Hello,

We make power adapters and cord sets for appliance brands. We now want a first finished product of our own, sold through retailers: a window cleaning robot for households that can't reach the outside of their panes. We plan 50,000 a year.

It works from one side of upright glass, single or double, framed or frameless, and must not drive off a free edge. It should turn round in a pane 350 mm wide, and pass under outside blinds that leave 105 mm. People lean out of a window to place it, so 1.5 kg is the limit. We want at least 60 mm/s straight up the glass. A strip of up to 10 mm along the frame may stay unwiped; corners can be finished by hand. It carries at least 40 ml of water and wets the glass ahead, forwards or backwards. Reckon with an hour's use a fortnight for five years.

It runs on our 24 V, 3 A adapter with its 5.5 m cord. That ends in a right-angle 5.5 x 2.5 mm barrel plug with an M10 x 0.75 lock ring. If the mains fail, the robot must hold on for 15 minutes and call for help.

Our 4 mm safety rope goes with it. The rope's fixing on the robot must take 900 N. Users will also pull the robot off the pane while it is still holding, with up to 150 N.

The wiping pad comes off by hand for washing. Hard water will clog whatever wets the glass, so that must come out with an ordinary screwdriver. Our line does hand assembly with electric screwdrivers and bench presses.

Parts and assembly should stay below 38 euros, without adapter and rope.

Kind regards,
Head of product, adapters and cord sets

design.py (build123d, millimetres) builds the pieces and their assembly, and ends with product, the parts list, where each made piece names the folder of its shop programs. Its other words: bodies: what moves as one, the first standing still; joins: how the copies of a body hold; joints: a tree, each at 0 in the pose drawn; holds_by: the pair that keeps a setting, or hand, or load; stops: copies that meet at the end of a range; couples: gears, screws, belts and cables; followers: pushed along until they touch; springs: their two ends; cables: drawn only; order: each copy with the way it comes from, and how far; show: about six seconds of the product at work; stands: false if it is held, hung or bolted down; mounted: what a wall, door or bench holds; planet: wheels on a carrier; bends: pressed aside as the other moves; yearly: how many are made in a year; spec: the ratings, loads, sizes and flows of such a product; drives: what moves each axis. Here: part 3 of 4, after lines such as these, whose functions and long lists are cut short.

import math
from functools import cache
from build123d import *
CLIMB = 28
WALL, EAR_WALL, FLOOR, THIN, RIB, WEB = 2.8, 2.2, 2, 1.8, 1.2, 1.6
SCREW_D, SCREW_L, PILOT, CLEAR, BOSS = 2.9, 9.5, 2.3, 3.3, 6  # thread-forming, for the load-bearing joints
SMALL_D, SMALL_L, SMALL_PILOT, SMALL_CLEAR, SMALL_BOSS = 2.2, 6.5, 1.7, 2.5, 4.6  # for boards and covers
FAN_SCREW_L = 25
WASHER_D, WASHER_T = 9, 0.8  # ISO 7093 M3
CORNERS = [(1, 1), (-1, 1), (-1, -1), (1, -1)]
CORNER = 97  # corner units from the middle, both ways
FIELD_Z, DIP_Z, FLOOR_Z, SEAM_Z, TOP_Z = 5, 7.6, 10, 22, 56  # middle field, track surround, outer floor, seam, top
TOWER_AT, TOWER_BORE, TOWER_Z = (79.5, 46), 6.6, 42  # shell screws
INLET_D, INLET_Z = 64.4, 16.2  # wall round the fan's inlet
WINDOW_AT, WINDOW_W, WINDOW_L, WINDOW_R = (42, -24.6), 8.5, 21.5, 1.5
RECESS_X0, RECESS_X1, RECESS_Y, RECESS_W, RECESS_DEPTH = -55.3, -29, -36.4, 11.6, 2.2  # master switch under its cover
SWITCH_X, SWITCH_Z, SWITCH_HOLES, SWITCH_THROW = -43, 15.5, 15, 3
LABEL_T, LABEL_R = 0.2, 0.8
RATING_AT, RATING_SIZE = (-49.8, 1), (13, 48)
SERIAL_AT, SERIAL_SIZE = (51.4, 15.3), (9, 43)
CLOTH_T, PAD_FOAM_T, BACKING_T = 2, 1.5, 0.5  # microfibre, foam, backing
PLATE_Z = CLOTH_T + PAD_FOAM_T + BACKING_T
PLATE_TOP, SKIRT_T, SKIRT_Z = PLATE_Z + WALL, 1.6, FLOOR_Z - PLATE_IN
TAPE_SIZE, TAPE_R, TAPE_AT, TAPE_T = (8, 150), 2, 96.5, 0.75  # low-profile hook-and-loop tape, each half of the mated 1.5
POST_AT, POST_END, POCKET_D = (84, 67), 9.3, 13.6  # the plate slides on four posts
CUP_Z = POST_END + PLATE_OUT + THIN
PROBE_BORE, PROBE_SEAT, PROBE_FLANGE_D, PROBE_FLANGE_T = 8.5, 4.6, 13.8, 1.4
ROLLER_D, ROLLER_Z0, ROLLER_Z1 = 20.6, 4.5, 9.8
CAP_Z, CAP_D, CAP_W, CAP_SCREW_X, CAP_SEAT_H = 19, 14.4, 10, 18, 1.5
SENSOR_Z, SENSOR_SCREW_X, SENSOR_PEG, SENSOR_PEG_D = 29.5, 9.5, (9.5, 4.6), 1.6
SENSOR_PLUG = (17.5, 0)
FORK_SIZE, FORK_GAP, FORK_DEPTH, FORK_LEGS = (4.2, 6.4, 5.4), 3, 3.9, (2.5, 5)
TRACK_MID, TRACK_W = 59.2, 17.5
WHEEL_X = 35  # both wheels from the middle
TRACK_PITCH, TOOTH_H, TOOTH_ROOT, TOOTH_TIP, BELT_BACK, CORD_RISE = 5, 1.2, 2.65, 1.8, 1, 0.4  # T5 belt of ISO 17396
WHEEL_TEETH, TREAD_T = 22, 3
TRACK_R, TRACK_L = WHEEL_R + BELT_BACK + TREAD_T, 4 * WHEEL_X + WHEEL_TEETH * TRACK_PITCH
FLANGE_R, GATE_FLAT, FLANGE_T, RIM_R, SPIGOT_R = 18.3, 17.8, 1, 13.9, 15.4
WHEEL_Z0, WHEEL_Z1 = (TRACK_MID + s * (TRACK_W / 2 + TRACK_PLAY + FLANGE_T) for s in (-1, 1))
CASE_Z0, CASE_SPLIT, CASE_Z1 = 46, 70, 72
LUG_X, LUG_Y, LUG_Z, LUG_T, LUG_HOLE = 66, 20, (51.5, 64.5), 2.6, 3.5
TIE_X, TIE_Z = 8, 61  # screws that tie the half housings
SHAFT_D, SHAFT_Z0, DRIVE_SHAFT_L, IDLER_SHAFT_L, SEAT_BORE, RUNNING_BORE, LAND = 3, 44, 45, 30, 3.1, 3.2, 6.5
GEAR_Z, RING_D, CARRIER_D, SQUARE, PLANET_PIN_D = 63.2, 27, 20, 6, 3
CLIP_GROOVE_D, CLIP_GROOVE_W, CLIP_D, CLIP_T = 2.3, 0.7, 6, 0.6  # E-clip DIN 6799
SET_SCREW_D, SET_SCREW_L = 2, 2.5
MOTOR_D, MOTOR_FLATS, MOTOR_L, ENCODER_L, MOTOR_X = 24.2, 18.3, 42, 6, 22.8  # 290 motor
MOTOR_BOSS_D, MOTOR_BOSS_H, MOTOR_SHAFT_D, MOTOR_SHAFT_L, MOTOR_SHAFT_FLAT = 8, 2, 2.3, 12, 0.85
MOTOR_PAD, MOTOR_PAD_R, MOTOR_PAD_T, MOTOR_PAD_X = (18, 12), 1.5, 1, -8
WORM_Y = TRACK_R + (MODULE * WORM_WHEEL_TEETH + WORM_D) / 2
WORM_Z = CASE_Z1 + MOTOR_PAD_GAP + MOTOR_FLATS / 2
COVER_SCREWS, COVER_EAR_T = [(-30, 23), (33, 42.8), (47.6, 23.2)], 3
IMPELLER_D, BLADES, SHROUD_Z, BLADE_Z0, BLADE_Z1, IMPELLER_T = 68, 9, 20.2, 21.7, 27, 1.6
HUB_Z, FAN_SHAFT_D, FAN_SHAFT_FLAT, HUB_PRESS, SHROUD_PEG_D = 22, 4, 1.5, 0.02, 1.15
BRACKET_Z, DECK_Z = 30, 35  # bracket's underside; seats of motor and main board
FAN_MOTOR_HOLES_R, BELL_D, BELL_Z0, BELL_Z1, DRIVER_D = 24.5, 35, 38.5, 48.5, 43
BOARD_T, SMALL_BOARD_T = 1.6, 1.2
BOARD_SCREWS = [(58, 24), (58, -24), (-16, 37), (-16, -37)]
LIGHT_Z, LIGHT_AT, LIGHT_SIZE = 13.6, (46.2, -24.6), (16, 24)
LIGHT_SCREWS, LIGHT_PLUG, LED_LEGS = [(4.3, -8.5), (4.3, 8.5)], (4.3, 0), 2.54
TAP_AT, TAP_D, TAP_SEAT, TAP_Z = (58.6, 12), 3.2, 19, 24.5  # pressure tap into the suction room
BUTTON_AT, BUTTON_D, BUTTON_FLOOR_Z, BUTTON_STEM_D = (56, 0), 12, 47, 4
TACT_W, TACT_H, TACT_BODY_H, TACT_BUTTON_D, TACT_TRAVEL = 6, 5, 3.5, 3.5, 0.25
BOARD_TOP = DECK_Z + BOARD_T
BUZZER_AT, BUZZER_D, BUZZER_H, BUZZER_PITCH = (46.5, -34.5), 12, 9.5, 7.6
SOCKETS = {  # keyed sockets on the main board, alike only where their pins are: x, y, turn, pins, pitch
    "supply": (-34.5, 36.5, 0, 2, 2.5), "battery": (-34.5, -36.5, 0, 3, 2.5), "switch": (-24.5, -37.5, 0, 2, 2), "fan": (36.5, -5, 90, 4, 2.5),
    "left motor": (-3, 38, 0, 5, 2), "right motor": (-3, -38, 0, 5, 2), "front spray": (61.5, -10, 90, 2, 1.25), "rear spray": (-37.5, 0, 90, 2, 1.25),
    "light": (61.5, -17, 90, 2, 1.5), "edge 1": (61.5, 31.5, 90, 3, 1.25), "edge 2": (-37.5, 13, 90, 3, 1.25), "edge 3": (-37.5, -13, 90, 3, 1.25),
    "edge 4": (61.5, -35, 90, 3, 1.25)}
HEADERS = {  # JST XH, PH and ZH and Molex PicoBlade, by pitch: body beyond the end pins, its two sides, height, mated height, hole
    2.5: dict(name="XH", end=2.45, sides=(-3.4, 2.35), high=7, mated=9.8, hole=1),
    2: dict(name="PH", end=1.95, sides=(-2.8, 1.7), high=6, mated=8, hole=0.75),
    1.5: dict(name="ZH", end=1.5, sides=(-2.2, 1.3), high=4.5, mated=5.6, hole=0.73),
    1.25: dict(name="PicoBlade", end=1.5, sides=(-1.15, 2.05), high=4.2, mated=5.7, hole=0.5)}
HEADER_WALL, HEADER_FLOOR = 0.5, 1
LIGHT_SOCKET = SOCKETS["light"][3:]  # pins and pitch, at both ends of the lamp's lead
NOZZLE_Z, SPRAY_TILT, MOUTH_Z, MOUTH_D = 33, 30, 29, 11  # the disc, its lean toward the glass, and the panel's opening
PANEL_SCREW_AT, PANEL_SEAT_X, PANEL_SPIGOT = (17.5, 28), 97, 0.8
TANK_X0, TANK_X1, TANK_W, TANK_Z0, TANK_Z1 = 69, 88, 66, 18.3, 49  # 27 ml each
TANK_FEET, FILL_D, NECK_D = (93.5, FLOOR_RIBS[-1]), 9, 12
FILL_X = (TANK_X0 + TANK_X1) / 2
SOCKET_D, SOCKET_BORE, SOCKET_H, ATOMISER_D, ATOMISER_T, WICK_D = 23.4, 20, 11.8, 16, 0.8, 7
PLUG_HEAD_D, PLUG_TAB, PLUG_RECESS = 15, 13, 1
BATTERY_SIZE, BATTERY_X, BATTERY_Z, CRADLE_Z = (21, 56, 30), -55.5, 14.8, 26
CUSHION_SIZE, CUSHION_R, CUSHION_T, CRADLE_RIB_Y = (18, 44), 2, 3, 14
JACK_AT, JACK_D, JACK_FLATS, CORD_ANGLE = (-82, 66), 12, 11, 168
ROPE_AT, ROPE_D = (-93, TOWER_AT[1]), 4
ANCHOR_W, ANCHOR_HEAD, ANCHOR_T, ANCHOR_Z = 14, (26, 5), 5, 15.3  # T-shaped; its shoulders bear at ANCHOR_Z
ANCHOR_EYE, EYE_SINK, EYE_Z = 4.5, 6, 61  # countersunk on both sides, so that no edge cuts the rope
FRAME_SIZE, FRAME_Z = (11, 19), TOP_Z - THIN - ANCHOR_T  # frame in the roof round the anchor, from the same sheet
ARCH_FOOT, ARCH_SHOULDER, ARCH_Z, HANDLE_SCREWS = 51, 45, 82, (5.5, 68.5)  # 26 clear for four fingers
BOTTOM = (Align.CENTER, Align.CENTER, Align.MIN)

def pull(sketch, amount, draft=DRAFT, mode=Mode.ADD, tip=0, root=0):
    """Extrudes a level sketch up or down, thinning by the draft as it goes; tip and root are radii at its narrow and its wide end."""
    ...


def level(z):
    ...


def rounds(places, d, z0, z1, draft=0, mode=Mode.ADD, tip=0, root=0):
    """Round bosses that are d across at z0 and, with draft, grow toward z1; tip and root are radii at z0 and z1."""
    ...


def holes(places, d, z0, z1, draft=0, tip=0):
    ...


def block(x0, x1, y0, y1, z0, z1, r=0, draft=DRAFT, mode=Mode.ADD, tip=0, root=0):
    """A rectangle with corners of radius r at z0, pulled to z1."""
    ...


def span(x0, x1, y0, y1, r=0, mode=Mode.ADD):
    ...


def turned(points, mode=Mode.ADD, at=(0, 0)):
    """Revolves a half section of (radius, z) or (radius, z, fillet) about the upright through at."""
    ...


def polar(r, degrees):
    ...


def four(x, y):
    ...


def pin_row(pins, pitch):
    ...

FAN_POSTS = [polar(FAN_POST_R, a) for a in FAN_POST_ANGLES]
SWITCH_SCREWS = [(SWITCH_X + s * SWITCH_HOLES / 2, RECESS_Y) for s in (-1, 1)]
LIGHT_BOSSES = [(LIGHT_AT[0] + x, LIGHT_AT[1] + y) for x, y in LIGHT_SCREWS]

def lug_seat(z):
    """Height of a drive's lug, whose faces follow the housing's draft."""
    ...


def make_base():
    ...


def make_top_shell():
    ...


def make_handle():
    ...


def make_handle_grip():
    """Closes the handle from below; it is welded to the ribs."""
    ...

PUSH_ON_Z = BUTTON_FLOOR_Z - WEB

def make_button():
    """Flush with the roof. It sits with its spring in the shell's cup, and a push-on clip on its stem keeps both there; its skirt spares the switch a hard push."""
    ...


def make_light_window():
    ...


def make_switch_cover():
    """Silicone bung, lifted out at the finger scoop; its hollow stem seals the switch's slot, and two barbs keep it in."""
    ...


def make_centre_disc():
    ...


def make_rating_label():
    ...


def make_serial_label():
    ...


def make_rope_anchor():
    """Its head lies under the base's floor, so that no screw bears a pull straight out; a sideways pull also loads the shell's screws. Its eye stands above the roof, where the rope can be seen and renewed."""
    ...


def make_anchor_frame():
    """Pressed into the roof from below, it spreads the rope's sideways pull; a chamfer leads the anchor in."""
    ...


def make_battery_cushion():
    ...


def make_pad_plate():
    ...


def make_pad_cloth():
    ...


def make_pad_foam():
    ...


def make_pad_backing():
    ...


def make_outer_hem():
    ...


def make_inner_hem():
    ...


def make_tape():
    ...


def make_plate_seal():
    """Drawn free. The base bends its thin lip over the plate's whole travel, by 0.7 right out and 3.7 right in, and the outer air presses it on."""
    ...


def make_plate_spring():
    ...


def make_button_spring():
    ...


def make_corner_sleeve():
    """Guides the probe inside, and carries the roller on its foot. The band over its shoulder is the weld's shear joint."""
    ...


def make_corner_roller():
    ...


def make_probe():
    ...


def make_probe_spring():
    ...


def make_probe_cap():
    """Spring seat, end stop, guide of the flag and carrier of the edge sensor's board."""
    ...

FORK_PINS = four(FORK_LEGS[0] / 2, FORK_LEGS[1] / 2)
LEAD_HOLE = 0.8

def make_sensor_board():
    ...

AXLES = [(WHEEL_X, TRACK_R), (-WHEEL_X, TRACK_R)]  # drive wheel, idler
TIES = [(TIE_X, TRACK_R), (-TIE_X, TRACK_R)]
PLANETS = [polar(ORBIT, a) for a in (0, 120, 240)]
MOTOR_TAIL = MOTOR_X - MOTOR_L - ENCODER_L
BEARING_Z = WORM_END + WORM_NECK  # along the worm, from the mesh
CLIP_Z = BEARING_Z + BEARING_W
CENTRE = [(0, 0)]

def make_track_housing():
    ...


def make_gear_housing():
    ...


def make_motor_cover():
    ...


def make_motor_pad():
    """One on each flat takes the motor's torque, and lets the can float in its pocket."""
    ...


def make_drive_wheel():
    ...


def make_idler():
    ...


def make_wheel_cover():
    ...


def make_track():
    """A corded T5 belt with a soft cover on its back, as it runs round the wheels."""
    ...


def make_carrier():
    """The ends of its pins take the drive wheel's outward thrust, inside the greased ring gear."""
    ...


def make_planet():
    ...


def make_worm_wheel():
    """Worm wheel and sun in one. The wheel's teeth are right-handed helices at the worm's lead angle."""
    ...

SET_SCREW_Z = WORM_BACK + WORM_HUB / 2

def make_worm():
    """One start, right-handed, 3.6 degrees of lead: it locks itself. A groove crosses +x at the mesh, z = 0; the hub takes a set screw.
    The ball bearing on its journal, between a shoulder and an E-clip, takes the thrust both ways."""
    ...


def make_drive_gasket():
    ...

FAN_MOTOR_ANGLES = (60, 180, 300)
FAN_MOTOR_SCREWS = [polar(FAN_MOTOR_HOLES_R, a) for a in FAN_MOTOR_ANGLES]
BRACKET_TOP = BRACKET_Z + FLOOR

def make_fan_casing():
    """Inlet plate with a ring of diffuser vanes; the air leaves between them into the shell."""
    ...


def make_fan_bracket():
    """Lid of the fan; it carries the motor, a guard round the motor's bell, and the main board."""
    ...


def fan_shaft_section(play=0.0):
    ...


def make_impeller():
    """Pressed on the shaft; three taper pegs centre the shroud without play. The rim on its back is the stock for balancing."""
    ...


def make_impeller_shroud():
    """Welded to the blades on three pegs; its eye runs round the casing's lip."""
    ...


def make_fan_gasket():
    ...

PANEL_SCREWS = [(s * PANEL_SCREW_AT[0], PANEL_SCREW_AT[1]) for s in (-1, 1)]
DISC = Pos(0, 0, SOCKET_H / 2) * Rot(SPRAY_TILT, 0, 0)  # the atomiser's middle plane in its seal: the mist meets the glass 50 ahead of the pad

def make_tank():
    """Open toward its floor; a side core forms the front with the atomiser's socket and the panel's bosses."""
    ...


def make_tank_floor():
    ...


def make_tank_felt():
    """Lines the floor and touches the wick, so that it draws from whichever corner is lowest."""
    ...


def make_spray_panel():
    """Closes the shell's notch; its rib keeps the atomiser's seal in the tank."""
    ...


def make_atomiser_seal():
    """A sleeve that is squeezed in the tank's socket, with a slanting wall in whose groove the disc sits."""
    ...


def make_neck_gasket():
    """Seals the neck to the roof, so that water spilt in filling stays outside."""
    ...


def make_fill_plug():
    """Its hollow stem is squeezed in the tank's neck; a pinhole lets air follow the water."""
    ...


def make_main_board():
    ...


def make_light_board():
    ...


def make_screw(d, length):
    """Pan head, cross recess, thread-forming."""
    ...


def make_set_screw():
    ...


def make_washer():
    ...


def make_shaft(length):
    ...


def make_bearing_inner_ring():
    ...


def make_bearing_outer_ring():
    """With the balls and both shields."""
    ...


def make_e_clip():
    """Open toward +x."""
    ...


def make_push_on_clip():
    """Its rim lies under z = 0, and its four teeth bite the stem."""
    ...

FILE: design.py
@cache
def make_fan_nut():
    with BuildPart() as nut:
        with BuildSketch():
            RegularPolygon(5.5 / 2, 6, major_radius=False)
        extrude(amount=2.4)
        rounds(CENTRE, 5.2, 2.4, 4)
        holes(CENTRE, 3, 0, 4)
    return nut.part


@cache
def make_drive_motor():
    """Flat can with a Hall encoder under its tail cap; the front lies on z = 0."""
    with BuildPart() as motor:
        for inset, z0, z1 in ((0, 0, -MOTOR_L), (0.5, -MOTOR_L, -MOTOR_L - ENCODER_L)):
            with BuildSketch(level(z0)) as can:
                Circle(MOTOR_D / 2 - inset)
                Rectangle(2 * MOTOR_D, MOTOR_FLATS - 2 * inset, mode=Mode.INTERSECT)
            pull(can.sketch, z1 - z0, 0)
        fillet(motor.faces().sort_by(Axis.Z)[-1].edges(), 0.9)
        rounds(CENTRE, MOTOR_BOSS_D, 0, MOTOR_BOSS_H)
        holes(CENTRE, MOTOR_SHAFT_D + 0.04, MOTOR_BOSS_H, -MOTOR_L - ENCODER_L)
    return motor.part


@cache
def make_drive_motor_shaft():
    with BuildPart() as shaft:
        rounds(CENTRE, MOTOR_SHAFT_D, 0.5 - MOTOR_L - ENCODER_L, MOTOR_SHAFT_L)
        chamfer(shaft.edges().group_by(Axis.Z)[-1], 0.2)
        block(MOTOR_SHAFT_FLAT, MOTOR_SHAFT_D, -MOTOR_SHAFT_D, MOTOR_SHAFT_D, MOTOR_BOSS_H + 0.5, MOTOR_SHAFT_L, 0, 0, Mode.SUBTRACT)
    return shaft.part


FAN_FLANGE_T, FAN_EAR_T, FAN_TUBE_Z, FAN_STUD_Z = 1, 1.6, BRACKET_Z + 0.2, HUB_Z - 5


@cache
def make_fan_stator():
    """Steel flange, bearing tube with two ball bearings, and the wound stator."""
    with BuildPart() as stator:
        with BuildSketch(level(DECK_Z)) as flange:
            Circle(DRIVER_D / 2)
            with Locations(*[Rot(0, 0, a) * Pos(FAN_MOTOR_HOLES_R - 3, 0) for a in FAN_MOTOR_ANGLES]):
                SlotCenterToCenter(6, 6)
        pull(flange.sketch, FAN_FLANGE_T, 0)
        rounds(FAN_MOTOR_SCREWS, 5.4, DECK_Z, DECK_Z + FAN_EAR_T)
        holes(FAN_MOTOR_SCREWS, SMALL_CLEAR, DECK_Z, DECK_Z + FAN_EAR_T)
        rounds(CENTRE, 12, FAN_TUBE_Z, BELL_Z1 - 2)
        with BuildSketch(level(BELL_Z0 + 0.5)) as teeth:
            Circle(BELL_D / 2 - 3.3)
            with PolarLocations(BELL_D / 2 - 6, 9):
                Rectangle(7, 1.4, mode=Mode.SUBTRACT)
        pull(teeth.sketch, BELL_Z1 - BELL_Z0 - 2.5, 0)
        holes(CENTRE, FAN_SHAFT_D + 0.04, FAN_TUBE_Z, BELL_Z1)
    return stator.part


@cache
def make_fan_driver():
    with BuildPart() as board:
        rounds(CENTRE, DRIVER_D, DECK_Z + FAN_FLANGE_T, DECK_Z + FAN_FLANGE_T + SMALL_BOARD_T)
        holes(CENTRE, 12.1, DECK_Z, BELL_Z0)
        with Locations((0, 0, DECK_Z + FAN_FLANGE_T + SMALL_BOARD_T)), PolarLocations(15, 7, 15):
            Box(4, 4, 0.9, align=BOTTOM)  # the controller and six MOSFETs
    return board.part


@cache
def make_fan_rotor():
    """Bell with its magnets, and the shaft: a collar, a flat for the impeller, an M3 end."""
    r, collar = BELL_D / 2, BLADE_Z1 + IMPELLER_T
    with BuildPart() as rotor:
        turned([(0, collar), (3, collar), (3, FAN_TUBE_Z - 0.1), (FAN_SHAFT_D / 2, FAN_TUBE_Z - 0.1), (FAN_SHAFT_D / 2, BELL_Z1 - 1.9), (4, BELL_Z1 - 1.9), (4, BELL_Z1 - 1.2), (r - 3, BELL_Z1 - 1.2),
                (r - 3, BELL_Z0), (r, BELL_Z0), (r, BELL_Z1, 1.2), (0, BELL_Z1)])
        holes([polar(9.5, a) for a in range(0, 360, 60)], 5, BELL_Z1 - 1.2, BELL_Z1)
        pull(Pos(0, 0, collar) * fan_shaft_section(), HUB_Z + 0.4 - collar, 0)
        rounds(CENTRE, 2.98, FAN_STUD_Z, HUB_Z + 0.4)
    return rotor.part


@cache
def make_interrupter():
    """Hangs under its board, which lies on z = 0."""
    with BuildPart() as fork:
        block(-FORK_SIZE[0] / 2, FORK_SIZE[0] / 2, -FORK_SIZE[1] / 2, FORK_SIZE[1] / 2, 0, -FORK_SIZE[2], 0, 0)
        block(-FORK_SIZE[0], FORK_SIZE[0], -FORK_GAP / 2, FORK_GAP / 2, -FORK_SIZE[2], FORK_DEPTH - FORK_SIZE[2], 0, 0, Mode.SUBTRACT)
        rounds(FORK_PINS, 0.5, 0, SMALL_BOARD_T + 0.6)
    return fork.part


@cache
def make_led():
    with BuildPart() as led:
        turned([(0, 0), (1.9, 0), (1.9, -1), (1.5, -1), (1.5, -5.2, 1.4), (0, -5.2)])
        rounds([(0, s * LED_LEGS / 2) for s in (-1, 1)], 0.5, 0, SMALL_BOARD_T + 1)
    return led.part


SENSOR_PORT = (3.5, 9.5)  # the port runs from and to, under the board


@cache
def make_pressure_sensor():
    with BuildPart() as sensor:
        block(-3.5, 3.5, -3.5, 3.5, 0, -SENSOR_PORT[0], 0.3, 0)
        turned([(0, -SENSOR_PORT[0]), (TAP_D / 2, -SENSOR_PORT[0]), (TAP_D / 2, 0.8 - SENSOR_PORT[1]), (TAP_D / 2 - 0.4, -SENSOR_PORT[1]), (0, -SENSOR_PORT[1])])
        holes(CENTRE, 1, -SENSOR_PORT[1], -2)
        with Locations((0, 0, -0.3)), GridLocations(2.54, 8.8, 3, 2):
            Box(0.5, 2, 0.3, align=BOTTOM)
    return sensor.part


HOSE_Z0, HOSE_Z1 = TAP_SEAT + 0.5, DECK_Z - SENSOR_PORT[0] - 1


@cache
def make_hose():
    with BuildPart() as hose:
        rounds(CENTRE, 5, HOSE_Z0, HOSE_Z1)
        holes(CENTRE, 3, HOSE_Z0, HOSE_Z1)
    return hose.part


@cache
def make_tact_switch():
    side = TACT_W / 2
    with BuildPart() as body:
        block(-side, side, -side, side, 0, TACT_BODY_H, 0.2, 0)
        holes(CENTRE, TACT_BUTTON_D + 0.2, TACT_BODY_H, TACT_BODY_H - 0.8 - TACT_TRAVEL)
        with Locations(*four(side + 0.7, 2.25)):
            Box(1.6, 0.7, 0.3, align=BOTTOM)
    return body.part


@cache
def make_tact_plunger():
    with BuildPart() as plunger:
        rounds(CENTRE, TACT_BUTTON_D, TACT_BODY_H - 0.8, TACT_H)
        chamfer(plunger.edges().group_by(Axis.Z)[-1], 0.15)
    return plunger.part


@cache
def make_buzzer():
    """Calls for help when the mains fail."""
    with BuildPart() as buzzer:
        rounds(CENTRE, BUZZER_D, 0, BUZZER_H)
        holes(CENTRE, 2, BUZZER_H - 2, BUZZER_H)
        rounds(pin_row(2, BUZZER_PITCH), LEAD_HOLE - 0.2, -BOARD_T - 0.8, 1)
    return buzzer.part


def header_plan(pins, pitch, inset, z, key=True):
    """A header's outline less inset; a key on one side lets the plug in one way only."""
    reach, (near, far) = (pins - 1) * pitch / 2 + HEADERS[pitch]["end"] - inset, HEADERS[pitch]["sides"]
    with BuildSketch(level(z)) as plan:
        span(-reach, reach, near + inset, far - inset)
        if key:
            span(-pitch / 3, pitch / 3, 0, far - inset + HEADER_WALL / 2)
    return plan.sketch


@cache
def make_header(pins, pitch):
    size = HEADERS[pitch]
    with BuildPart() as header:
        pull(header_plan(pins, pitch, 0, 0, False), size["high"], 0)
        pull(header_plan(pins, pitch, HEADER_WALL, HEADER_FLOOR), size["high"], 0, Mode.SUBTRACT)
        rounds(pin_row(pins, pitch), size["hole"] - 0.2, -BOARD_T - 0.8, size["high"] - 1)
    return header.part


@cache
def make_plug(pins, pitch):
    size = HEADERS[pitch]
    with BuildPart() as plug:
        pull(header_plan(pins, pitch, HEADER_WALL - 0.01, HEADER_FLOOR), size["high"] - HEADER_FLOOR, 0)
        pull(header_plan(pins, pitch, 0.1, size["high"], False), size["mated"] - size["high"], 0)
        holes(pin_row(pins, pitch), size["hole"] - 0.2, HEADER_FLOOR, size["high"] - 1)
        holes(pin_row(pins, pitch), 0.75 * pitch, size["high"] - 1, size["mated"])
    return plug.part


SWITCH_EAR_T, LEVER = 0.6, 3


@cache
def make_slide_switch():
    """Its mounting plate lies on z = 0, and the lever points to -z."""
    with BuildPart() as switch:
        block(-SWITCH_HOLES / 2 - 2.3, SWITCH_HOLES / 2 + 2.3, -2.9, 2.9, 0, SWITCH_EAR_T, 1, 0)
        block(-5.2, 5.2, -2.9, 2.9, SWITCH_EAR_T, 5.5, 0, 0)
        holes([(s * SWITCH_HOLES / 2, 0) for s in (-1, 1)], SMALL_CLEAR, 0, SWITCH_EAR_T)
        reach = (LEVER + SWITCH_THROW) / 2
        block(-reach, reach, -LEVER / 2 - 0.05, LEVER / 2 + 0.05, 0, 3, 0, 0, Mode.SUBTRACT)
        with Locations((-3, 0, 5.5), (0, 0, 5.5), (3, 0, 5.5)):
            Box(0.4, 1.6, 3, align=BOTTOM)
    return switch.part


@cache
def make_switch_lever():
    with BuildPart() as lever:
        block(-LEVER / 2, LEVER / 2, -LEVER / 2, LEVER / 2, 2.95, FIELD_Z + RECESS_DEPTH - 0.9 - SWITCH_Z, 0, 0)
    return lever.part


@cache
def make_battery():
    with BuildPart() as pack:
        Box(*BATTERY_SIZE, align=BOTTOM)
        fillet(pack.edges(), 1.5)
    return pack.part


@cache
def make_atomiser():
    """Steel mesh disc with a piezo ring."""
    with BuildPart() as disc:
        turned([(0, 0), (ATOMISER_D / 2, 0), (ATOMISER_D / 2, ATOMISER_T), (3.9, ATOMISER_T), (3.9, 0.2), (2, 0.2), (0, 0.5)])
    return disc.part


@cache
def make_wick():
    """Its end is cut on the slant, and lies on the disc."""
    with BuildPart() as wick:
        rounds(CENTRE, WICK_D + 0.2, TANK_X0 + THIN + 0.5 - TANK_X1, SOCKET_H)
        split(bisect_by=Plane(DISC).offset(-ATOMISER_T / 2), keep=Keep.BOTTOM)
    return wick.part


JACK_FLANGE_T, JACK_NOSE_D, JACK_NOSE_Z, JACK_DEPTH, LOCK_RING_Z, PLUG_Z = 1.5, 10, 6.5, 14, 9.5, 19

@cache
def make_dc_socket():
    """Takes the 5.5 x 2.5 barrel plug of IEC 60130-10; its nose is threaded for the plug's lock ring."""
    with BuildPart() as socket:
        with BuildSketch() as neck:
            Circle(JACK_D / 2)
            Rectangle(2 * JACK_D, JACK_FLATS, mode=Mode.INTERSECT)
        pull(neck.sketch, -JACK_DEPTH, 0)
        rounds(CENTRE, 15, 0, JACK_FLANGE_T)
        rounds(CENTRE, JACK_NOSE_D, JACK_FLANGE_T, JACK_NOSE_Z)
        holes(CENTRE, 5.6, JACK_NOSE_Z, JACK_NOSE_Z - 10)
        rounds(CENTRE, 2.45, JACK_NOSE_Z - 10, JACK_NOSE_Z - 1.5)
        with Locations((0, -3, -JACK_DEPTH - 2), (0, 3, -JACK_DEPTH - 2)):
            Box(2.2, 0.4, 4)
    return socket.part


@cache
def make_socket_nut():
    with BuildPart() as nut:
        with BuildSketch():
            RegularPolygon(7, 6, major_radius=False)
            Circle(JACK_D / 2, mode=Mode.SUBTRACT)
        extrude(amount=-3)
    return nut.part


CORD_D, CORD_Z, BOOT_L = 3.8, 14.5, 22


@cache
def make_dc_plug():
    """Right-angle plug with a ribbed boot toward +x."""
    with BuildPart() as plug:
        turned([(1.25, JACK_NOSE_Z - 9.5), (2.75, JACK_NOSE_Z - 9.5), (2.75, JACK_NOSE_Z), (4.3, JACK_NOSE_Z), (4.3, JACK_NOSE_Z + 1.5), (3.3, JACK_NOSE_Z + 1.5), (3.3, LOCK_RING_Z + 0.3),
                (5.3, LOCK_RING_Z + 0.3), (5.3, PLUG_Z, 1.5), (0, PLUG_Z), (0, JACK_NOSE_Z), (1.25, JACK_NOSE_Z)])
        with Locations(Location((0, 0, CORD_Z), (0, 90, 0))):
            Cone(3.6, 2.4, BOOT_L, align=BOTTOM)
        for x in range(9, BOOT_L, 3):
            with Locations(Location((x, 0, CORD_Z), (0, 90, 0))):
                Cylinder(4.3 - x / 18, 1.6)
    return plug.part


@cache
def make_lock_ring():
    with BuildPart() as ring:
        turned([(JACK_NOSE_D / 2, JACK_FLANGE_T + 0.5), (6.5, JACK_FLANGE_T + 0.5), (6.5, LOCK_RING_Z), (3.45, LOCK_RING_Z), (3.45, JACK_NOSE_Z + 1.5), (JACK_NOSE_D / 2, JACK_NOSE_Z + 1.5)])
        holes([polar(6.6, a) for a in range(0, 360, 15)], 0.8, JACK_FLANGE_T, LOCK_RING_Z)
    return ring.part


@cache
def make_rope_stop():
    """Swaged on the rope's end, behind the anchor's eye."""
    with BuildPart() as stop:
        turned([(ROPE_D / 2, 0), (4.5, 0, 0.6), (4.5, -9, 0.6), (ROPE_D / 2, -9)])
    return stop.part


# ---------------------------------------------------------------- places

HEIGHT = CORNER * sum(polar(1, CLIMB)) + ROLLER_D / 2  # of the fan's axis above the lowest roller
POSE = Plane((0, 0, HEIGHT), x_dir=(math.cos(math.radians(CLIMB)), 0, math.sin(math.radians(CLIMB))), z_dir=(0, 1, 0)).location
ENDS = [POSE, POSE * Rot(0, 0, 180)]  # front and rear: the same pieces, turned about the fan
DRIVES = [end * Plane((0, 0, 0), x_dir=(-1, 0, 0), z_dir=(0, 1, 0)).location for end in ENDS]  # left, right
SPRAYS = [end * Plane.YZ.location for end in ENDS]
UNITS = [POSE * Pos(sx * CORNER, sy * CORNER) * Rot(0, 0, math.degrees(math.atan2(-sy, -sx))) for sx, sy in CORNERS]
MOTOR = Plane((MOTOR_X, WORM_Y, WORM_Z), x_dir=(0, 1, 0), z_dir=(1, 0, 0)).location
WORM = Plane((WHEEL_X, WORM_Y, WORM_Z), x_dir=(0, -1, 0), z_dir=(1, 0, 0)).location
JACK = POSE * Pos(*JACK_AT, TOP_Z)
ANCHOR = POSE * Plane((ROPE_AT[0] - ANCHOR_T / 2, ROPE_AT[1], ANCHOR_Z), x_dir=(0, 1, 0), z_dir=(1, 0, 0)).location
NOZZLES = [spray * Pos(0, NOZZLE_Z, TANK_X1) for spray in SPRAYS]
FLIP = Rot(180, 0, 0)
SEATS = {}  # board and place of the headers, by pins and pitch
for x, y, turn, pins, pitch in SOCKETS.values():
    SEATS.setdefault((pins, pitch), []).append(("Main board-1", POSE * Pos(x, y, BOARD_TOP) * Rot(0, 0, turn)))
SEATS[LIGHT_SOCKET].append(("Light board-1", POSE * Pos(*LIGHT_AT, LIGHT_Z + SMALL_BOARD_T) * Pos(LIGHT_PLUG) * Rot(0, 0, -90)))
SEATS[3, 1.25] += [(f"Edge sensor board-{k}", unit * Pos(*SENSOR_PLUG, SENSOR_Z + SMALL_BOARD_T) * Rot(0, 0, -90)) for k, unit in enumerate(UNITS, 1)]

if __name__ == "__main__":
    screw, small_screw = make_screw(SCREW_D, SCREW_L), make_screw(SMALL_D, SMALL_L)
    assembly = Compound(children=[
        POSE * make_base(),  # Base-1
        POSE * make_top_shell(),  # Top shell-1
        POSE * make_handle(),  # Handle-1
        POSE * make_handle_grip(),  # Handle grip-1
        POSE * Pos(BUTTON_AT) * make_button(),  # Start button-1
        POSE * Pos(*BUTTON_AT, BUTTON_FLOOR_Z) * make_button_spring(),  # Button spring-1
        POSE * Pos(*BUTTON_AT, PUSH_ON_Z) * make_push_on_clip(),  # Button clip-1
        POSE * Pos(*WINDOW_AT, FIELD_Z) * make_light_window(),  # Light window-1
        POSE * Pos(SWITCH_X, RECESS_Y, FIELD_Z) * make_switch_cover(),  # Switch cover-1
        POSE * Pos(0, 0, FIELD_Z - LABEL_T) * make_centre_disc(),  # Centre disc-1
        POSE * Pos(*RATING_AT, FIELD_Z - LABEL_T) * make_rating_label(),  # Rating label-1
        POSE * Pos(*SERIAL_AT, FIELD_Z - LABEL_T) * make_serial_label(),  # Serial label-1
        *[POSE * Pos(*at, TOWER_Z - FLOOR) * FLIP * screw for at in four(*TOWER_AT)],  # Shell screw
        *[POSE * Pos(*at, TOP_Z - WALL) * FLIP * screw for at in four(*HANDLE_SCREWS)],  # Handle screw

        POSE * make_pad_plate(),  # Pad plate-1
        POSE * Pos(0, 0, PLATE_TOP) * make_plate_seal(),  # Plate seal-1
        *[POSE * Rot(0, 0, a) * Pos(TAPE_AT, 0, PLATE_Z + TAPE_T) * make_tape() for a in (0, 90, 180, 270)],  # Hook tape
        *[POSE * Rot(0, 0, a) * Pos(TAPE_AT, 0, PLATE_Z) * make_tape() for a in (0, 90, 180, 270)],  # Loop tape
        POSE * Pos(0, 0, CLOTH_T + PAD_FOAM_T) * make_pad_backing(),  # Pad backing-1
        POSE * Pos(0, 0, CLOTH_T) * make_pad_foam(),  # Pad foam-1
        POSE * make_pad_cloth(),  # Pad cloth-1
        POSE * make_outer_hem(),  # Outer hem-1
        POSE * make_inner_hem(),  # Inner hem-1
        *[POSE * Pos(*at, CUP_Z) * make_plate_spring() for at in four(*POST_AT)],  # Plate spring
        *[POSE * Pos(*at, POST_END - WASHER_T) * make_washer() for at in four(*POST_AT)],  # Plate washer
        *[POSE * Pos(*at, POST_END - WASHER_T) * FLIP * screw for at in four(*POST_AT)],  # Plate screw

        *[unit * make_corner_sleeve() for unit in UNITS],  # Corner sleeve
        *[unit * make_corner_roller() for unit in UNITS],  # Corner roller
        *[unit * make_probe() for unit in UNITS],  # Edge probe
        *[unit * Pos(0, 0, PROBE_SEAT) * make_probe_spring() for unit in UNITS],  # Probe spring
        *[unit * make_probe_cap() for unit in UNITS],  # Probe cap
        *[unit * Pos(CAP_SCREW_X, 0, CAP_Z + THIN) * small_screw for unit in UNITS],  # Cap screw
        *[unit * Pos(0, 0, SENSOR_Z) * make_sensor_board() for unit in UNITS],  # Edge sensor board
        *[unit * Pos(0, 0, SENSOR_Z) * make_interrupter() for unit in UNITS],  # Photo interrupter
        *[unit * Pos(SENSOR_SCREW_X, 0, SENSOR_Z + SMALL_BOARD_T) * small_screw for unit in UNITS],  # Sensor screw

        *[drive * make_track_housing() for drive in DRIVES],  # Track housing
        *[drive * make_gear_housing() for drive in DRIVES],  # Gear housing
        *[drive * make_motor_cover() for drive in DRIVES],  # Motor cover
        *[drive * Pos(*AXLES[0], SHAFT_Z0) * make_shaft(DRIVE_SHAFT_L) for drive in DRIVES],  # Centre shaft
        *[drive * Pos(*AXLES[1], SHAFT_Z0) * make_shaft(IDLER_SHAFT_L) for drive in DRIVES],  # Idler shaft
        *[drive * Pos(AXLES[0]) * make_drive_wheel() for drive in DRIVES],  # Drive wheel
        *[drive * Pos(AXLES[1]) * make_idler() for drive in DRIVES],  # Idler wheel
        *[drive * Pos(*axle, WHEEL_Z1 - FLANGE_T) * make_wheel_cover() for axle in AXLES for drive in DRIVES],  # Wheel cover
        *[drive * Pos(0, TRACK_R, TRACK_MID) * make_track() for drive in DRIVES],  # Track
        *[drive * Pos(AXLES[0]) * make_carrier() for drive in DRIVES],  # Planet carrier
        *[drive * Pos(AXLES[0]) * Pos(*at, GEAR_Z) * make_planet() for drive in DRIVES for at in PLANETS],  # Planet
        *[drive * Pos(AXLES[0]) * make_worm_wheel() for drive in DRIVES],  # Worm wheel
        *[drive * WORM * make_worm() for drive in DRIVES],  # Worm
        *[drive * WORM * Pos(-MOTOR_SHAFT_FLAT - SET_SCREW_L, 0, SET_SCREW_Z) * Rot(0, -90, 0) * make_set_screw() for drive in DRIVES],  # Worm set screw
        *[drive * WORM * Pos(0, 0, BEARING_Z) * make_bearing_inner_ring() for drive in DRIVES],  # Worm bearing inner ring
        *[drive * WORM * Pos(0, 0, BEARING_Z) * make_bearing_outer_ring() for drive in DRIVES],  # Worm bearing outer ring
        *[drive * WORM * Pos(0, 0, CLIP_Z + 0.05) * make_e_clip() for drive in DRIVES],  # Worm clip
        *[drive * Pos(MOTOR_PAD_X, WORM_Y, z) * make_motor_pad() for drive in DRIVES for z in (WORM_Z - MOTOR_FLATS / 2 - MOTOR_PAD_T, WORM_Z + MOTOR_FLATS / 2)],  # Motor pad
        *[drive * MOTOR * make_drive_motor() for drive in DRIVES],  # Drive motor
        *[drive * MOTOR * make_drive_motor_shaft() for drive in DRIVES],  # Drive motor shaft
        *[drive * Pos(*at, TIE_Z - FLOOR) * FLIP * screw for drive in DRIVES for at in TIES],  # Tie screw
        *[drive * Pos(*at, WORM_Z + COVER_EAR_T) * small_screw for drive in DRIVES for at in COVER_SCREWS],  # Cover screw
        *[end * Pos(0, (CASE_Z0 + CASE_Z1) / 2, DIP_Z + FLOOR) * make_drive_gasket() for end in ENDS],  # Drive gasket
        *[end * Pos(s * LUG_X, z, 2 * LUG_Y + LUG_T - lug_seat(z) + 0.02) * screw for end in ENDS for s in (-1, 1) for z in LUG_Z],  # Drive screw

        POSE * Pos(0, 0, INLET_Z) * make_fan_gasket(),  # Fan gasket-1
        POSE * make_fan_casing(),  # Fan casing-1
        POSE * make_fan_bracket(),  # Fan bracket-1
        POSE * make_fan_stator(),  # Fan motor stator-1
        POSE * make_fan_driver(),  # Fan motor driver-1
        POSE * make_fan_rotor(),  # Fan motor rotor-1
        POSE * make_impeller(),  # Impeller-1
        POSE * make_impeller_shroud(),  # Impeller shroud-1
        POSE * Pos(0, 0, HUB_Z) * FLIP * make_fan_nut(),  # Impeller nut-1
        *[POSE * Pos(*at, DECK_Z + FAN_EAR_T) * small_screw for at in FAN_MOTOR_SCREWS],  # Fan motor screw
        *[POSE * Pos(*at, BRACKET_TOP) * make_screw(SCREW_D, FAN_SCREW_L) for at in FAN_POSTS],  # Fan screw

        *[end * make_tank() for end in ENDS],  # Tank
        *[end * make_tank_floor() for end in ENDS],  # Tank floor
        *[end * Pos((TANK_X0 + TANK_X1 + 0.3) / 2, 0, TANK_Z0) * make_tank_felt() for end in ENDS],  # Tank felt
        *[spray * make_spray_panel() for spray in SPRAYS],  # Spray panel
        *[spray * Pos(*at, PANEL_SEAT_X + FLOOR) * small_screw for spray in SPRAYS for at in PANEL_SCREWS],  # Panel screw
        *[nozzle * make_atomiser_seal() for nozzle in NOZZLES],  # Atomiser seal
        *[nozzle * DISC * Pos(0, 0, -ATOMISER_T / 2) * make_atomiser() for nozzle in NOZZLES],  # Atomiser
        *[nozzle * make_wick() for nozzle in NOZZLES],  # Wick
        *[end * Pos(FILL_X, 0, TANK_Z1) * make_neck_gasket() for end in ENDS],  # Neck gasket
        *[end * Pos(FILL_X, 0, TOP_Z - PLUG_RECESS) * make_fill_plug() for end in ENDS],  # Fill plug
        *[end * Pos(TANK_FEET[0], s * TANK_FEET[1], TANK_Z0) * small_screw for end in ENDS for s in (-1, 1)],  # Tank screw

        POSE * Pos(0, 0, DECK_Z) * make_main_board(),  # Main board-1
        *[POSE * Pos(*at, BOARD_TOP) * small_screw for at in BOARD_SCREWS],  # Board screw
        *[place * make_header(2, 2.5) for _, place in SEATS[2, 2.5]],  # XH2 header
        *[place * make_plug(2, 2.5) for _, place in SEATS[2, 2.5]],  # XH2 plug
        *[place * make_header(3, 2.5) for _, place in SEATS[3, 2.5]],  # XH3 header
        *[place * make_plug(3, 2.5) for _, place in SEATS[3, 2.5]],  # XH3 plug
        *[place * make_header(4, 2.5) for _, place in SEATS[4, 2.5]],  # XH4 header
        *[place * make_plug(4, 2.5) for _, place in SEATS[4, 2.5]],  # XH4 plug
        *[place * make_header(2, 2) for _, place in SEATS[2, 2]],  # PH2 header
        *[place * make_plug(2, 2) for _, place in SEATS[2, 2]],  # PH2 plug
        *[place * make_header(5, 2) for _, place in SEATS[5, 2]],  # PH5 header
        *[place * make_plug(5, 2) for _, place in SEATS[5, 2]],  # PH5 plug
        *[place * make_header(2, 1.5) for _, place in SEATS[2, 1.5]],  # ZH2 header
        *[place * make_plug(2, 1.5) for _, place in SEATS[2, 1.5]],  # ZH2 plug
        *[place * make_header(2, 1.25) for _, place in SEATS[2, 1.25]],  # PicoBlade2 header
        *[place * make_plug(2, 1.25) for _, place in SEATS[2, 1.25]],  # PicoBlade2 plug
        *[place * make_header(3, 1.25) for _, place in SEATS[3, 1.25]],  # PicoBlade3 header
        *[place * make_plug(3, 1.25) for _, place in SEATS[3, 1.25]],  # PicoBlade3 plug
        POSE * Pos(*BUTTON_AT, BOARD_TOP) * make_tact_switch(),  # Start switch-1
        POSE * Pos(*BUTTON_AT, BOARD_TOP) * make_tact_plunger(),  # Start switch plunger-1
        POSE * Pos(*BUZZER_AT, BOARD_TOP) * make_buzzer(),  # Buzzer-1
        POSE * Pos(*TAP_AT, DECK_Z) * make_pressure_sensor(),  # Pressure sensor-1
        POSE * Pos(TAP_AT) * make_hose(),  # Pressure hose-1
        POSE * Pos(*LIGHT_AT, LIGHT_Z) * make_light_board(),  # Light board-1
        POSE * Pos(*WINDOW_AT, LIGHT_Z) * make_led(),  # Status LED-1
        *[POSE * Pos(*at, LIGHT_Z + SMALL_BOARD_T) * small_screw for at in LIGHT_BOSSES],  # Light screw
        POSE * Pos(SWITCH_X, RECESS_Y, SWITCH_Z) * make_slide_switch(),  # Master switch-1
        POSE * Pos(SWITCH_X + SWITCH_THROW / 2, RECESS_Y, SWITCH_Z) * make_switch_lever(),  # Master switch lever-1
        *[POSE * Pos(*at, SWITCH_Z + SWITCH_EAR_T) * small_screw for at in SWITCH_SCREWS],  # Switch screw
        POSE * Pos(BATTERY_X, 0, BATTERY_Z) * make_battery(),  # Battery-1
        *[POSE * Pos(BATTERY_X, 0, z) * make_battery_cushion() for z in (BATTERY_Z - CUSHION_T, BATTERY_Z + BATTERY_SIZE[2])],  # Battery cushion
        JACK * make_dc_socket(),  # DC socket-1
        JACK * Pos(0, 0, -WALL) * make_socket_nut(),  # DC socket nut-1
        JACK * Rot(0, 0, CORD_ANGLE) * make_dc_plug(),  # DC plug-1
        JACK * make_lock_ring(),  # DC plug lock ring-1
        ANCHOR * make_rope_anchor(),  # Rope anchor-1
        POSE * Pos(*ROPE_AT, FRAME_Z) * make_anchor_frame(),  # Anchor frame-1
        ANCHOR * Pos(0, EYE_Z - ANCHOR_Z, ANCHOR_T) * FLIP * make_rope_stop(),  # Rope stop-1
    ])


# ---------------------------------------------------------------- the product


def at(x, y, z, frame=POSE):
    return [round(v, 3) for v in (frame * Pos(x, y, z)).position]


def way(x, y, z, frame=POSE):
    return [round(v, 5) for v in ((frame * Pos(x, y, z)).position - frame.position).normalized()]


def copies(name, first, last=None):
    """Name-1 to Name-first, or Name-first to Name-last."""
    return [f"{name}-{k}" for k in (range(first, last + 1) if last else range(1, first + 1))]


def made(name, material, finish, **more):
    return {name: {"folder": name.lower().replace(" ", "_"), "material": material, "finish": finish, **more}}


def bought(name, what, material, finish, grams, **more):
    return {name: {"bought": what, "material": material, "finish": finish, "grams": grams, **more}}


def thread(male, d, pitch, z0, z1):
    return {"male": male, "d": d, "pitch": pitch, "from": [0, 0, z0], "to": [0, 0, z1]}


def put(names, direction=None, travel=40, **more):
    return {"put": [names] if isinstance(names, str) else names, **({"from": direction, "travel": travel} if direction else {}), **more}


def series(pins, pitch):
    return f"{HEADERS[pitch]['name']}{pins}"


def on_board(board, half):
    """The copies of the headers, or of the plugs, on one board."""
    return [f"{series(*kind)} {half}-{k}" for kind, seats in SEATS.items() for k, (host, _) in enumerate(seats, 1) if host == board]


def lead(socket, d, colours, rise, *corners, plug_turn=None):
    """The cores of one lead: up through their plug on the main board to the height rise, then side by side through the corners.
    With plug_turn, they end in a second plug, which stands so turned at the last corner."""
    x, y, turn, pins, pitch = SOCKETS[socket]
    points, across, up = [Vector(p) for p in ((x, y, BOARD_TOP), (x, y, rise), *corners)], Vector(polar(1, turn)), Vector(0, 0, HEADERS[pitch]["mated"])
    runs = [(b - a).normalized() for a, b in zip(points, points[1:])]
    row = [(along, 0) for along, _ in pin_row(pins, pitch)]
    bundle = pin_row(pins, d) if pins < 4 else [polar(d / 2 / math.sin(math.pi / pins), 180 + 360 * k / pins) for k in range(pins)]
    stations = [(points[0], runs[0], across, row), (points[0] + up, runs[0], across, row)]
    for p, before, after in zip(points[1:], runs, runs[1:]):
        angle = before.get_angle(after)
        cut = (3 * d + math.hypot(*bundle[0])) * math.tan(math.radians(angle) / 2)
        if p is not points[1]:
            stations.append((p - before * cut, before, across, bundle))
        across = across.rotate(Axis((0, 0, 0), before.cross(after)), angle)
        stations.append((p + after * cut, after, across, bundle))
    if plug_turn is None:
        stations.append((points[-1], runs[-1], across, bundle))
    else:
        stations += [(p, runs[-1], Vector(polar(1, plug_turn)), row) for p in (points[-1] + up, points[-1])]
    return [{"d": d, "finish": f"{colour} plastic", "through": [["body", at(*(p + side * seats[k][0] + run.cross(side) * seats[k][1])), way(*run)] for p, run, side, seats in stations]}
            for k, colour in enumerate(colours.split())]


def edge_lead(k, *middle):
    sx, sy = CORNERS[k - 1]
    x, y = four(*[CORNER - SENSOR_PLUG[0] / math.sqrt(2)] * 2)[k - 1]
    return lead(f"edge {k}", 0.9, "red yellow black", 47, *middle, (x, y, 47), (x, y, SENSOR_Z + SMALL_BOARD_T), plug_turn=math.degrees(math.atan2(-sy, -sx)) - 90)


def spray_lead(end, s, rise, *first):
    disc, y = TANK_X1 + SOCKET_H / 2, -s * (SOCKET_D / 2 + 3)
    x = s * (disc + 3.5)
    return lead(f"{end} spray", 0.8, "white black", rise, *first, (s * TANK_X0, y, 50.4), (x, y, 50.4), (x, y, NOZZLE_Z), (x, -s * 7.6, NOZZLE_Z), (s * (disc + 0.7), -s * 4.8, NOZZLE_Z))


def motor_lead(side, s):
    return lead(f"{side} motor", 1, "black yellow blue red white", 48.6, (s * 14, s * 43, 48.6), (s * 36, s * 49, 47), (s * 36, s * WORM_Z, 47), (s * 36, s * WORM_Z, WORM_Y),
                (-s * MOTOR_TAIL, s * WORM_Z, WORM_Y))


def hanging(d, finish, *stations):
    """A line that leaves the robot, and hangs to the sill."""
    return {"d": d, "finish": finish, "through": [["body", list(p), list(run)] for p, run in stations]}


OUT, IN = way(0, 0, 1), way(0, 0, -1)  # away from the glass, and toward it
SIDES = [("left", 1, DRIVES[0], 1), ("right", 2, DRIVES[1], -1)]
WHITE, PALE, BLACK = "#f1f2f3 plastic", "#c9cdd2 plastic", "#17181b plastic"
TRACK_MOTOR = "brushed DC motor 290, 24 V, 6500 rpm, 8 mN m rated, 0.3 A, shaft 2.3 x 12 with a flat, with Hall encoder and suppression capacitors"
FAN_MOTOR = "brushless fan motor 2808, 1600 rpm/V, 12 to 24 V, 45 W, 20000 rpm, 17 mN m, with two ball bearings and its driver board with speed signal"
START_SWITCH, MASTER_SWITCH = "tactile switch 6 x 6 x 5, surface mount, 1.6 N", "slide switch SPDT with mounting plate, 50 V 0.5 A, 3 mm travel"
DC_SOCKET, DC_PLUG = "DC barrel socket, panel 5.5 x 2.5, M12, threaded nose, 24 V 5 A", "right-angle DC plug 5.5 x 2.5 with lock ring, on the 5.5 m cord of a 24 V 3 A adapter"
TAPE = "low-profile hook-and-loop tape 8 x 150, 1.5 thick when mated: self-adhesive moulded hooks, sew-on knitted loops"
HEM = "polyester thread, sewn as an overlock seam"
BOARDS = ["Main board-1", "Light board-1", *copies("Edge sensor board", 4)]
SCREWS = ("Shell", "Handle", "Plate", "Tie", "Drive")
SMALL_SCREWS = ("Cap", "Sensor", "Cover", "Fan motor", "Tank", "Panel", "Board", "Light", "Switch")


def drive_steps(side, k, frame):
    out, back, along = way(0, 0, 1, frame), way(0, 0, -1, frame), way(1, 0, 0, frame)
    return [
        {"group": f"{side} worm", "steps": [put(f"Worm-{k}"), put([f"Worm bearing inner ring-{k}", f"Worm bearing outer ring-{k}"], along, 8), put(f"Worm clip-{k}", way(0, 1, 0, frame), 6)]},
        {"group": f"{side} motor", "steps": [put([f"Drive motor-{k}", f"Drive motor shaft-{k}"]), put(f"@{side} worm", along, 15), put(f"Worm set screw-{k}", way(0, 1, 0, frame), 5),
                                             put(f"Motor pad-{2 * k - 1}", back, 5), put(f"Motor pad-{2 * k}", out, 5)]},
        # Each wheel is welded on an anvil; the belt is then laid round both while they are loose
        {"group": f"{side} wheel", "steps": [put(f"Drive wheel-{k}"), put(f"Wheel cover-{k}", out, 5), put(f"Planet carrier-{k}", out, 25)]},
        {"group": f"{side} idler", "steps": [put(f"Idler wheel-{k}"), put(f"Wheel cover-{k + 2}", out, 5)]},
        {"group": f"{side} track", "steps": [put(f"@{side} wheel"), put(f"@{side} idler", out, 25), put(f"Track-{k}", in_place="wound")]},
        # Shafts, gears and worm go in with a PTFE grease that suits plastics
        {"group": f"{side} drive", "steps": [
            put(f"Track housing-{k}"), put([f"Centre shaft-{k}", f"Idler shaft-{k}"], out, 30), put(f"@{side} track", out, 45), put(copies("Planet", 3 * k - 2, 3 * k), out, 30),
            put(f"Gear housing-{k}", out, 35), put(copies("Tie screw", 2 * k - 1, 2 * k), back, 30), put(f"Worm wheel-{k}", out, 30),
            put(f"@{side} motor", out, 25), put(f"Motor cover-{k}", out, 20), put(copies("Cover screw", 3 * k - 2, 3 * k), out, 20)]},
        put(f"Drive gasket-{k}", OUT), put(f"@{side} drive", OUT, 50), put(copies("Drive screw", 4 * k - 3, 4 * k), OUT)]


def spray_steps(k, frame):
    out = way(1, 0, 0, frame)
    return [
        {"group": f"atomiser {k}", "steps": [put(f"Atomiser-{k}"), put(f"Atomiser seal-{k}", way(0, 0, 1, NOZZLES[k - 1] * DISC), 12)]},
        {"group": f"spray {k}", "steps": [
            put(f"Tank floor-{k}"), put(f"Tank felt-{k}", OUT, 10), put(f"Tank-{k}", OUT, 15), put(f"Wick-{k}", out, 35), put(f"@atomiser {k}", out, 15), put(f"Spray panel-{k}", out, 15),
            put(copies("Panel screw", 2 * k - 1, 2 * k), out, 15), put(f"Neck gasket-{k}", OUT, 10)]},
        put(f"@spray {k}", OUT), put(copies("Tank screw", 2 * k - 1, 2 * k), OUT)]


product = {
    "name": "Window cleaning robot",
    "yearly": 50000,
    "pieces": {
        **made("Base", "ABS", PALE), **made("Top shell", "ABS", WHITE), **made("Handle", "ABS", PALE), **made("Handle grip", "ABS", PALE), **made("Start button", "ABS", PALE),
        **made("Light window", "PC", "#0e1024 plastic"), **made("Switch cover", "silicone", "black rubber"),
        **made("Centre disc", "PET", BLACK), **made("Rating label", "PET", BLACK), **made("Serial label", "PET", WHITE),
        **made("Pad plate", "ABS", PALE), **made("Plate seal", "rubber EPDM", "black rubber"),
        **made("Pad cloth", "fabric", "#85888d fabric"), **made("Pad foam", "foam", "#85888d foam"), **made("Pad backing", "fabric", "#d8dadd fabric"),
        **made("Plate spring", "stainless steel 304", "stainless steel"), **made("Probe spring", "stainless steel 304", "stainless steel"),
        **made("Button spring", "stainless steel 304", "stainless steel"),
        **made("Corner sleeve", "ABS", PALE), **made("Corner roller", "acetal (POM)", WHITE), **made("Edge probe", "acetal (POM)", "#b4b8be plastic"), **made("Probe cap", "ABS", BLACK),
        **made("Track housing", "PA6-GF30", PALE, inside=BLACK), **made("Gear housing", "PA6-GF30", PALE), **made("Motor cover", "PA6-GF30", PALE),
        **made("Drive wheel", "acetal (POM)", BLACK), **made("Idler wheel", "acetal (POM)", BLACK), **made("Wheel cover", "acetal (POM)", BLACK),
        **made("Planet carrier", "acetal (POM)", WHITE), **made("Planet", "PA6", "#e6dfc4 plastic"), **made("Worm wheel", "acetal (POM)", WHITE), **made("Worm", "brass C360", "brass"),
        **made("Drive gasket", "foam", "black foam"), **made("Fan gasket", "foam", "black foam"), **made("Battery cushion", "foam", "black foam"),
        **made("Motor pad", "foam", "black foam"), **made("Neck gasket", "foam", "black foam"),
        **made("Fan casing", "PBT-GF30", BLACK), **made("Fan bracket", "PBT-GF30", BLACK), **made("Impeller", "PBT-GF30", BLACK), **made("Impeller shroud", "PBT-GF30", BLACK),
        **made("Tank", "ABS", "clear"), **made("Tank floor", "ABS", "clear"), **made("Tank felt", "felt", "white felt"), **made("Spray panel", "ABS", WHITE),
        **made("Atomiser seal", "silicone", "#d8dadd rubber"), **made("Fill plug", "silicone", "#85888d rubber"), **made("Rope anchor", "stainless steel 304", "stainless steel"),
        **made("Anchor frame", "stainless steel 304", "stainless steel"),
        **made("Main board", "FR4", "green"), **made("Edge sensor board", "FR4", "green"), **made("Light board", "FR4", "green"),
        **{f"{name} screw": {"bought": f"TAPPING {SCREW_D}x{SCREW_L}"} for name in SCREWS},
        **{f"{name} screw": {"bought": f"TAPPING {SMALL_D}x{SMALL_L}"} for name in SMALL_SCREWS},
        "Fan screw": {"bought": f"TAPPING {SCREW_D}x{FAN_SCREW_L}"}, "Impeller nut": {"bought": "ISO10511 M3"},
        "Worm set screw": {"bought": f"ISO4026 M{SET_SCREW_D}x{SET_SCREW_L}"},  # set with thread locker
        **bought("Plate washer", "large or penny washer ISO7093 M3, 9 x 0.8, zinc steel", "mild steel", "zinc steel", 0.35),
        **{name: {"bought": f"ISO2338 {SHAFT_D}x{length}", "material": "stainless steel 304", "finish": "stainless steel"} for name, length in (("Centre shaft", DRIVE_SHAFT_L), ("Idler shaft", IDLER_SHAFT_L))},
        "Worm bearing inner ring": {"bought": "BEARING 623"}, "Worm bearing outer ring": {"bought": "BEARING 623"}, "Worm clip": {"bought": f"DIN6799 {CLIP_GROOVE_D}"},
        **bought("Button clip", "push-on retaining clip for a 3 mm stud, stainless", "stainless spring steel 301", "stainless steel", 0.1),
        **bought("Track", f"timing belt T5, {TRACK_W} wide, endless, {TRACK_L} long, {TRACK_L // TRACK_PITCH} teeth, aramid cord, with a {TREAD_T} mm soft rubber cover", "rubber", "black rubber", 27),
        **bought("Outer hem", f"{HEM}, 0.8 m", "polyester fabric", "#6f7277 fabric", 0.7), **bought("Inner hem", f"{HEM}, 0.5 m", "polyester fabric", "#6f7277 fabric", 0.5),
        **bought("Drive motor", TRACK_MOTOR, "steel", "zinc steel", 70), **bought("Drive motor shaft", TRACK_MOTOR, "steel", "steel", 1.9),
        **bought("Fan motor stator", FAN_MOTOR, "copper on silicon steel", "copper", 52), **bought("Fan motor driver", FAN_MOTOR, "FR4", "green plastic", 7),
        **bought("Fan motor rotor", FAN_MOTOR, "steel", "zinc steel", 32, threads=[thread(True, 3, 0.5, FAN_STUD_Z, HUB_Z + 0.4)]),
        **bought("Photo interrupter", "photo-interrupter RPI-352, 3 mm gap, 20 mA", "PC", BLACK, 0.2), **bought("Status LED", "LED 3 mm blue 20 mA", "epoxy", "#3040ff plastic", 0.1),
        **bought("Pressure sensor", "gauge pressure sensor XGZP6859D, 3.3 V, -5 to 5 kPa, I2C", "PPS", BLACK, 0.4),
        **bought("Pressure hose", "silicone tube 3 x 5", "silicone", "#d8dadd rubber", 0.3, tube=5),

        **bought("Start switch", START_SWITCH, "pa6", BLACK, 0.25), **bought("Start switch plunger", START_SWITCH, "pom", "grey plastic", 0.03),
        **bought("Buzzer", "buzzer 12 x 9.5 with its own oscillator, 3 V 30 mA, 85 dB at 100 mm", "ABS", BLACK, 1.6),
        **bought("Master switch", MASTER_SWITCH, "steel", "nickel", 1.3), **bought("Master switch lever", MASTER_SWITCH, "pom", BLACK, 0.15),
        **bought("Battery", "lithium-ion battery pack 4S 14.8 V 0.65 Ah with protection board and thermistor", "lithium-ion cells", "#2a5caa plastic", 70),
        **bought("Atomiser", "ultrasonic mesh atomiser disc 16 mm, 160 kHz, 1.5 W", "stainless steel 304", "stainless steel", 0.7),
        **{f"{series(pins, pitch)} {half}": {"bought": f"{HEADERS[pitch]['name']} {what}, {pins} ways, {pitch} mm pitch", "material": "pa6", "finish": "#efe9d8 plastic", "grams": round(0.02 * pins * pitch**2, 2)}
           for pins, pitch in SEATS for half, what in (("header", "upright board header"), ("plug", "crimp housing with contacts"))},
        # The two tapes count as one unit, but part by hand: the hooks stay on the plate, and the pad peels off for washing
        **bought("Hook tape", TAPE, "nylon fabric", "dark grey fabric", 0.4), **bought("Loop tape", TAPE, "nylon fabric", "dark grey fabric", 0.4),
        **bought("Wick", "polyester felt wick 7 mm", "felt", "white felt", 0.3),
        **bought("DC socket", DC_SOCKET, "brass, nickel-plated", "nickel", 9, threads=[thread(True, JACK_D, 1, -JACK_DEPTH, 0), thread(True, JACK_NOSE_D, 0.75, JACK_FLANGE_T, JACK_NOSE_Z)]),
        **bought("DC socket nut", "panel nut M12 x 1", "brass, nickel-plated", "nickel", 1.5, threads=[thread(False, JACK_D, 1, -3, 0)]),
        # The adapter, and most of the cord and of the rope with its hook, lie off the robot, and are neither drawn nor weighed
        **bought("DC plug", DC_PLUG, "PVC", BLACK, 5),
        **bought("DC plug lock ring", DC_PLUG, "brass, nickel-plated", "nickel", 3.7, threads=[thread(False, JACK_NOSE_D, 0.75, JACK_FLANGE_T + 0.5, JACK_NOSE_Z)]),
        **bought("Rope stop", "swaged stop on a braided polyester safety rope 4 mm, 4.5 m, 150 kgf", "aluminium", "aluminium", 1.2),
    },
    "bodies": {
        "body": ["Base-1"],
        "pad": ["Pad plate-1", "Plate seal-1", *copies("Hook tape", 4), *copies("Loop tape", 4), "Pad backing-1", "Pad foam-1", "Pad cloth-1", "Outer hem-1", "Inner hem-1"],
        "fan": ["Fan motor rotor-1", "Impeller-1", "Impeller shroud-1", "Impeller nut-1"],
        "button": ["Start button-1", "Button clip-1"],
        "plunger": ["Start switch plunger-1"],
        "lever": ["Master switch lever-1"],
        **{f"{side} wheel": [f"Drive wheel-{k}", f"Wheel cover-{k}", f"Planet carrier-{k}"] for side, k, _, _ in SIDES},
        **{f"{side} idler": [f"Idler wheel-{k}", f"Wheel cover-{k + 2}"] for side, k, _, _ in SIDES},
        **{f"{side} sun": [f"Worm wheel-{k}"] for side, k, _, _ in SIDES},
        **{f"{side} worm": [f"Worm-{k}", f"Worm set screw-{k}", f"Drive motor shaft-{k}", f"Worm bearing inner ring-{k}", f"Worm clip-{k}"] for side, k, _, _ in SIDES},
        **{f"{side} planet {n}": [f"Planet-{3 * k - 3 + n}"] for side, k, _, _ in SIDES for n in (1, 2, 3)},
        **{f"probe {k}": [f"Edge probe-{k}"] for k in (1, 2, 3, 4)},
        **{f"roller {k}": [f"Corner roller-{k}"] for k in (1, 2, 3, 4)},
    },
    # The welds are ultrasonic: ridges on the tank floors, the blades and the grip, shear joints on the sleeves and the wheels
    "joins": [
        ["Light window-1", "Base-1", "glue"], ["Switch cover-1", "Base-1", "snap"],
        *[[name, "Base-1", "glue"] for name in ("Centre disc-1", "Rating label-1", "Serial label-1", "Fan gasket-1", *copies("Drive gasket", 2))],
        *[[name, "Base-1", "weld"] for name in copies("Corner sleeve", 4)],
        ["Rope anchor-1", "Base-1", "press"], ["Anchor frame-1", "Top shell-1", "press"], ["Button clip-1", "Start button-1", "press"], ["Impeller-1", "Fan motor rotor-1", "press"],
        *[[name, "Battery-1", "glue"] for name in copies("Battery cushion", 2)],
        *[[name, "Pad plate-1", "glue"] for name in ("Plate seal-1", *copies("Hook tape", 4))],
        *[[name, "Pad backing-1", "sew"] for name in copies("Loop tape", 4)],
        ["Pad foam-1", "Pad backing-1", "sew"], ["Pad cloth-1", "Pad foam-1", "sew"], ["Outer hem-1", "Pad cloth-1", "sew"], ["Inner hem-1", "Pad cloth-1", "sew"],
        ["Impeller shroud-1", "Impeller-1", "weld"], ["Handle grip-1", "Handle-1", "weld"],
        *[[f"Photo interrupter-{k}", f"Edge sensor board-{k}", "solder"] for k in (1, 2, 3, 4)],
        ["Status LED-1", "Light board-1", "solder"], ["Start switch-1", "Main board-1", "solder"], ["Buzzer-1", "Main board-1", "solder"], ["Pressure sensor-1", "Main board-1", "solder"],
        # The plugs latch in their headers by a friction ramp, and pull out by hand
        *[join for board in BOARDS for header, plug in zip(on_board(board, "header"), on_board(board, "plug")) for join in ([header, board, "solder"], [plug, header, "press"])],
        ["Pressure hose-1", "Base-1", "press"], ["Pressure hose-1", "Pressure sensor-1", "press"],
        *[join for k in (1, 2) for join in (
            [f"Wheel cover-{k}", f"Drive wheel-{k}", "weld"], [f"Wheel cover-{k + 2}", f"Idler wheel-{k}", "weld"],
            [f"Tank floor-{k}", f"Tank-{k}", "weld"], [f"Fill plug-{k}", f"Tank-{k}", "press"], [f"Wick-{k}", f"Tank-{k}", "press"], [f"Neck gasket-{k}", f"Tank-{k}", "glue"],
            [f"Atomiser seal-{k}", f"Tank-{k}", "press"], *[[pad, f"Drive motor-{k}", "glue"] for pad in copies("Motor pad", 2 * k - 1, 2 * k)])],
    ],
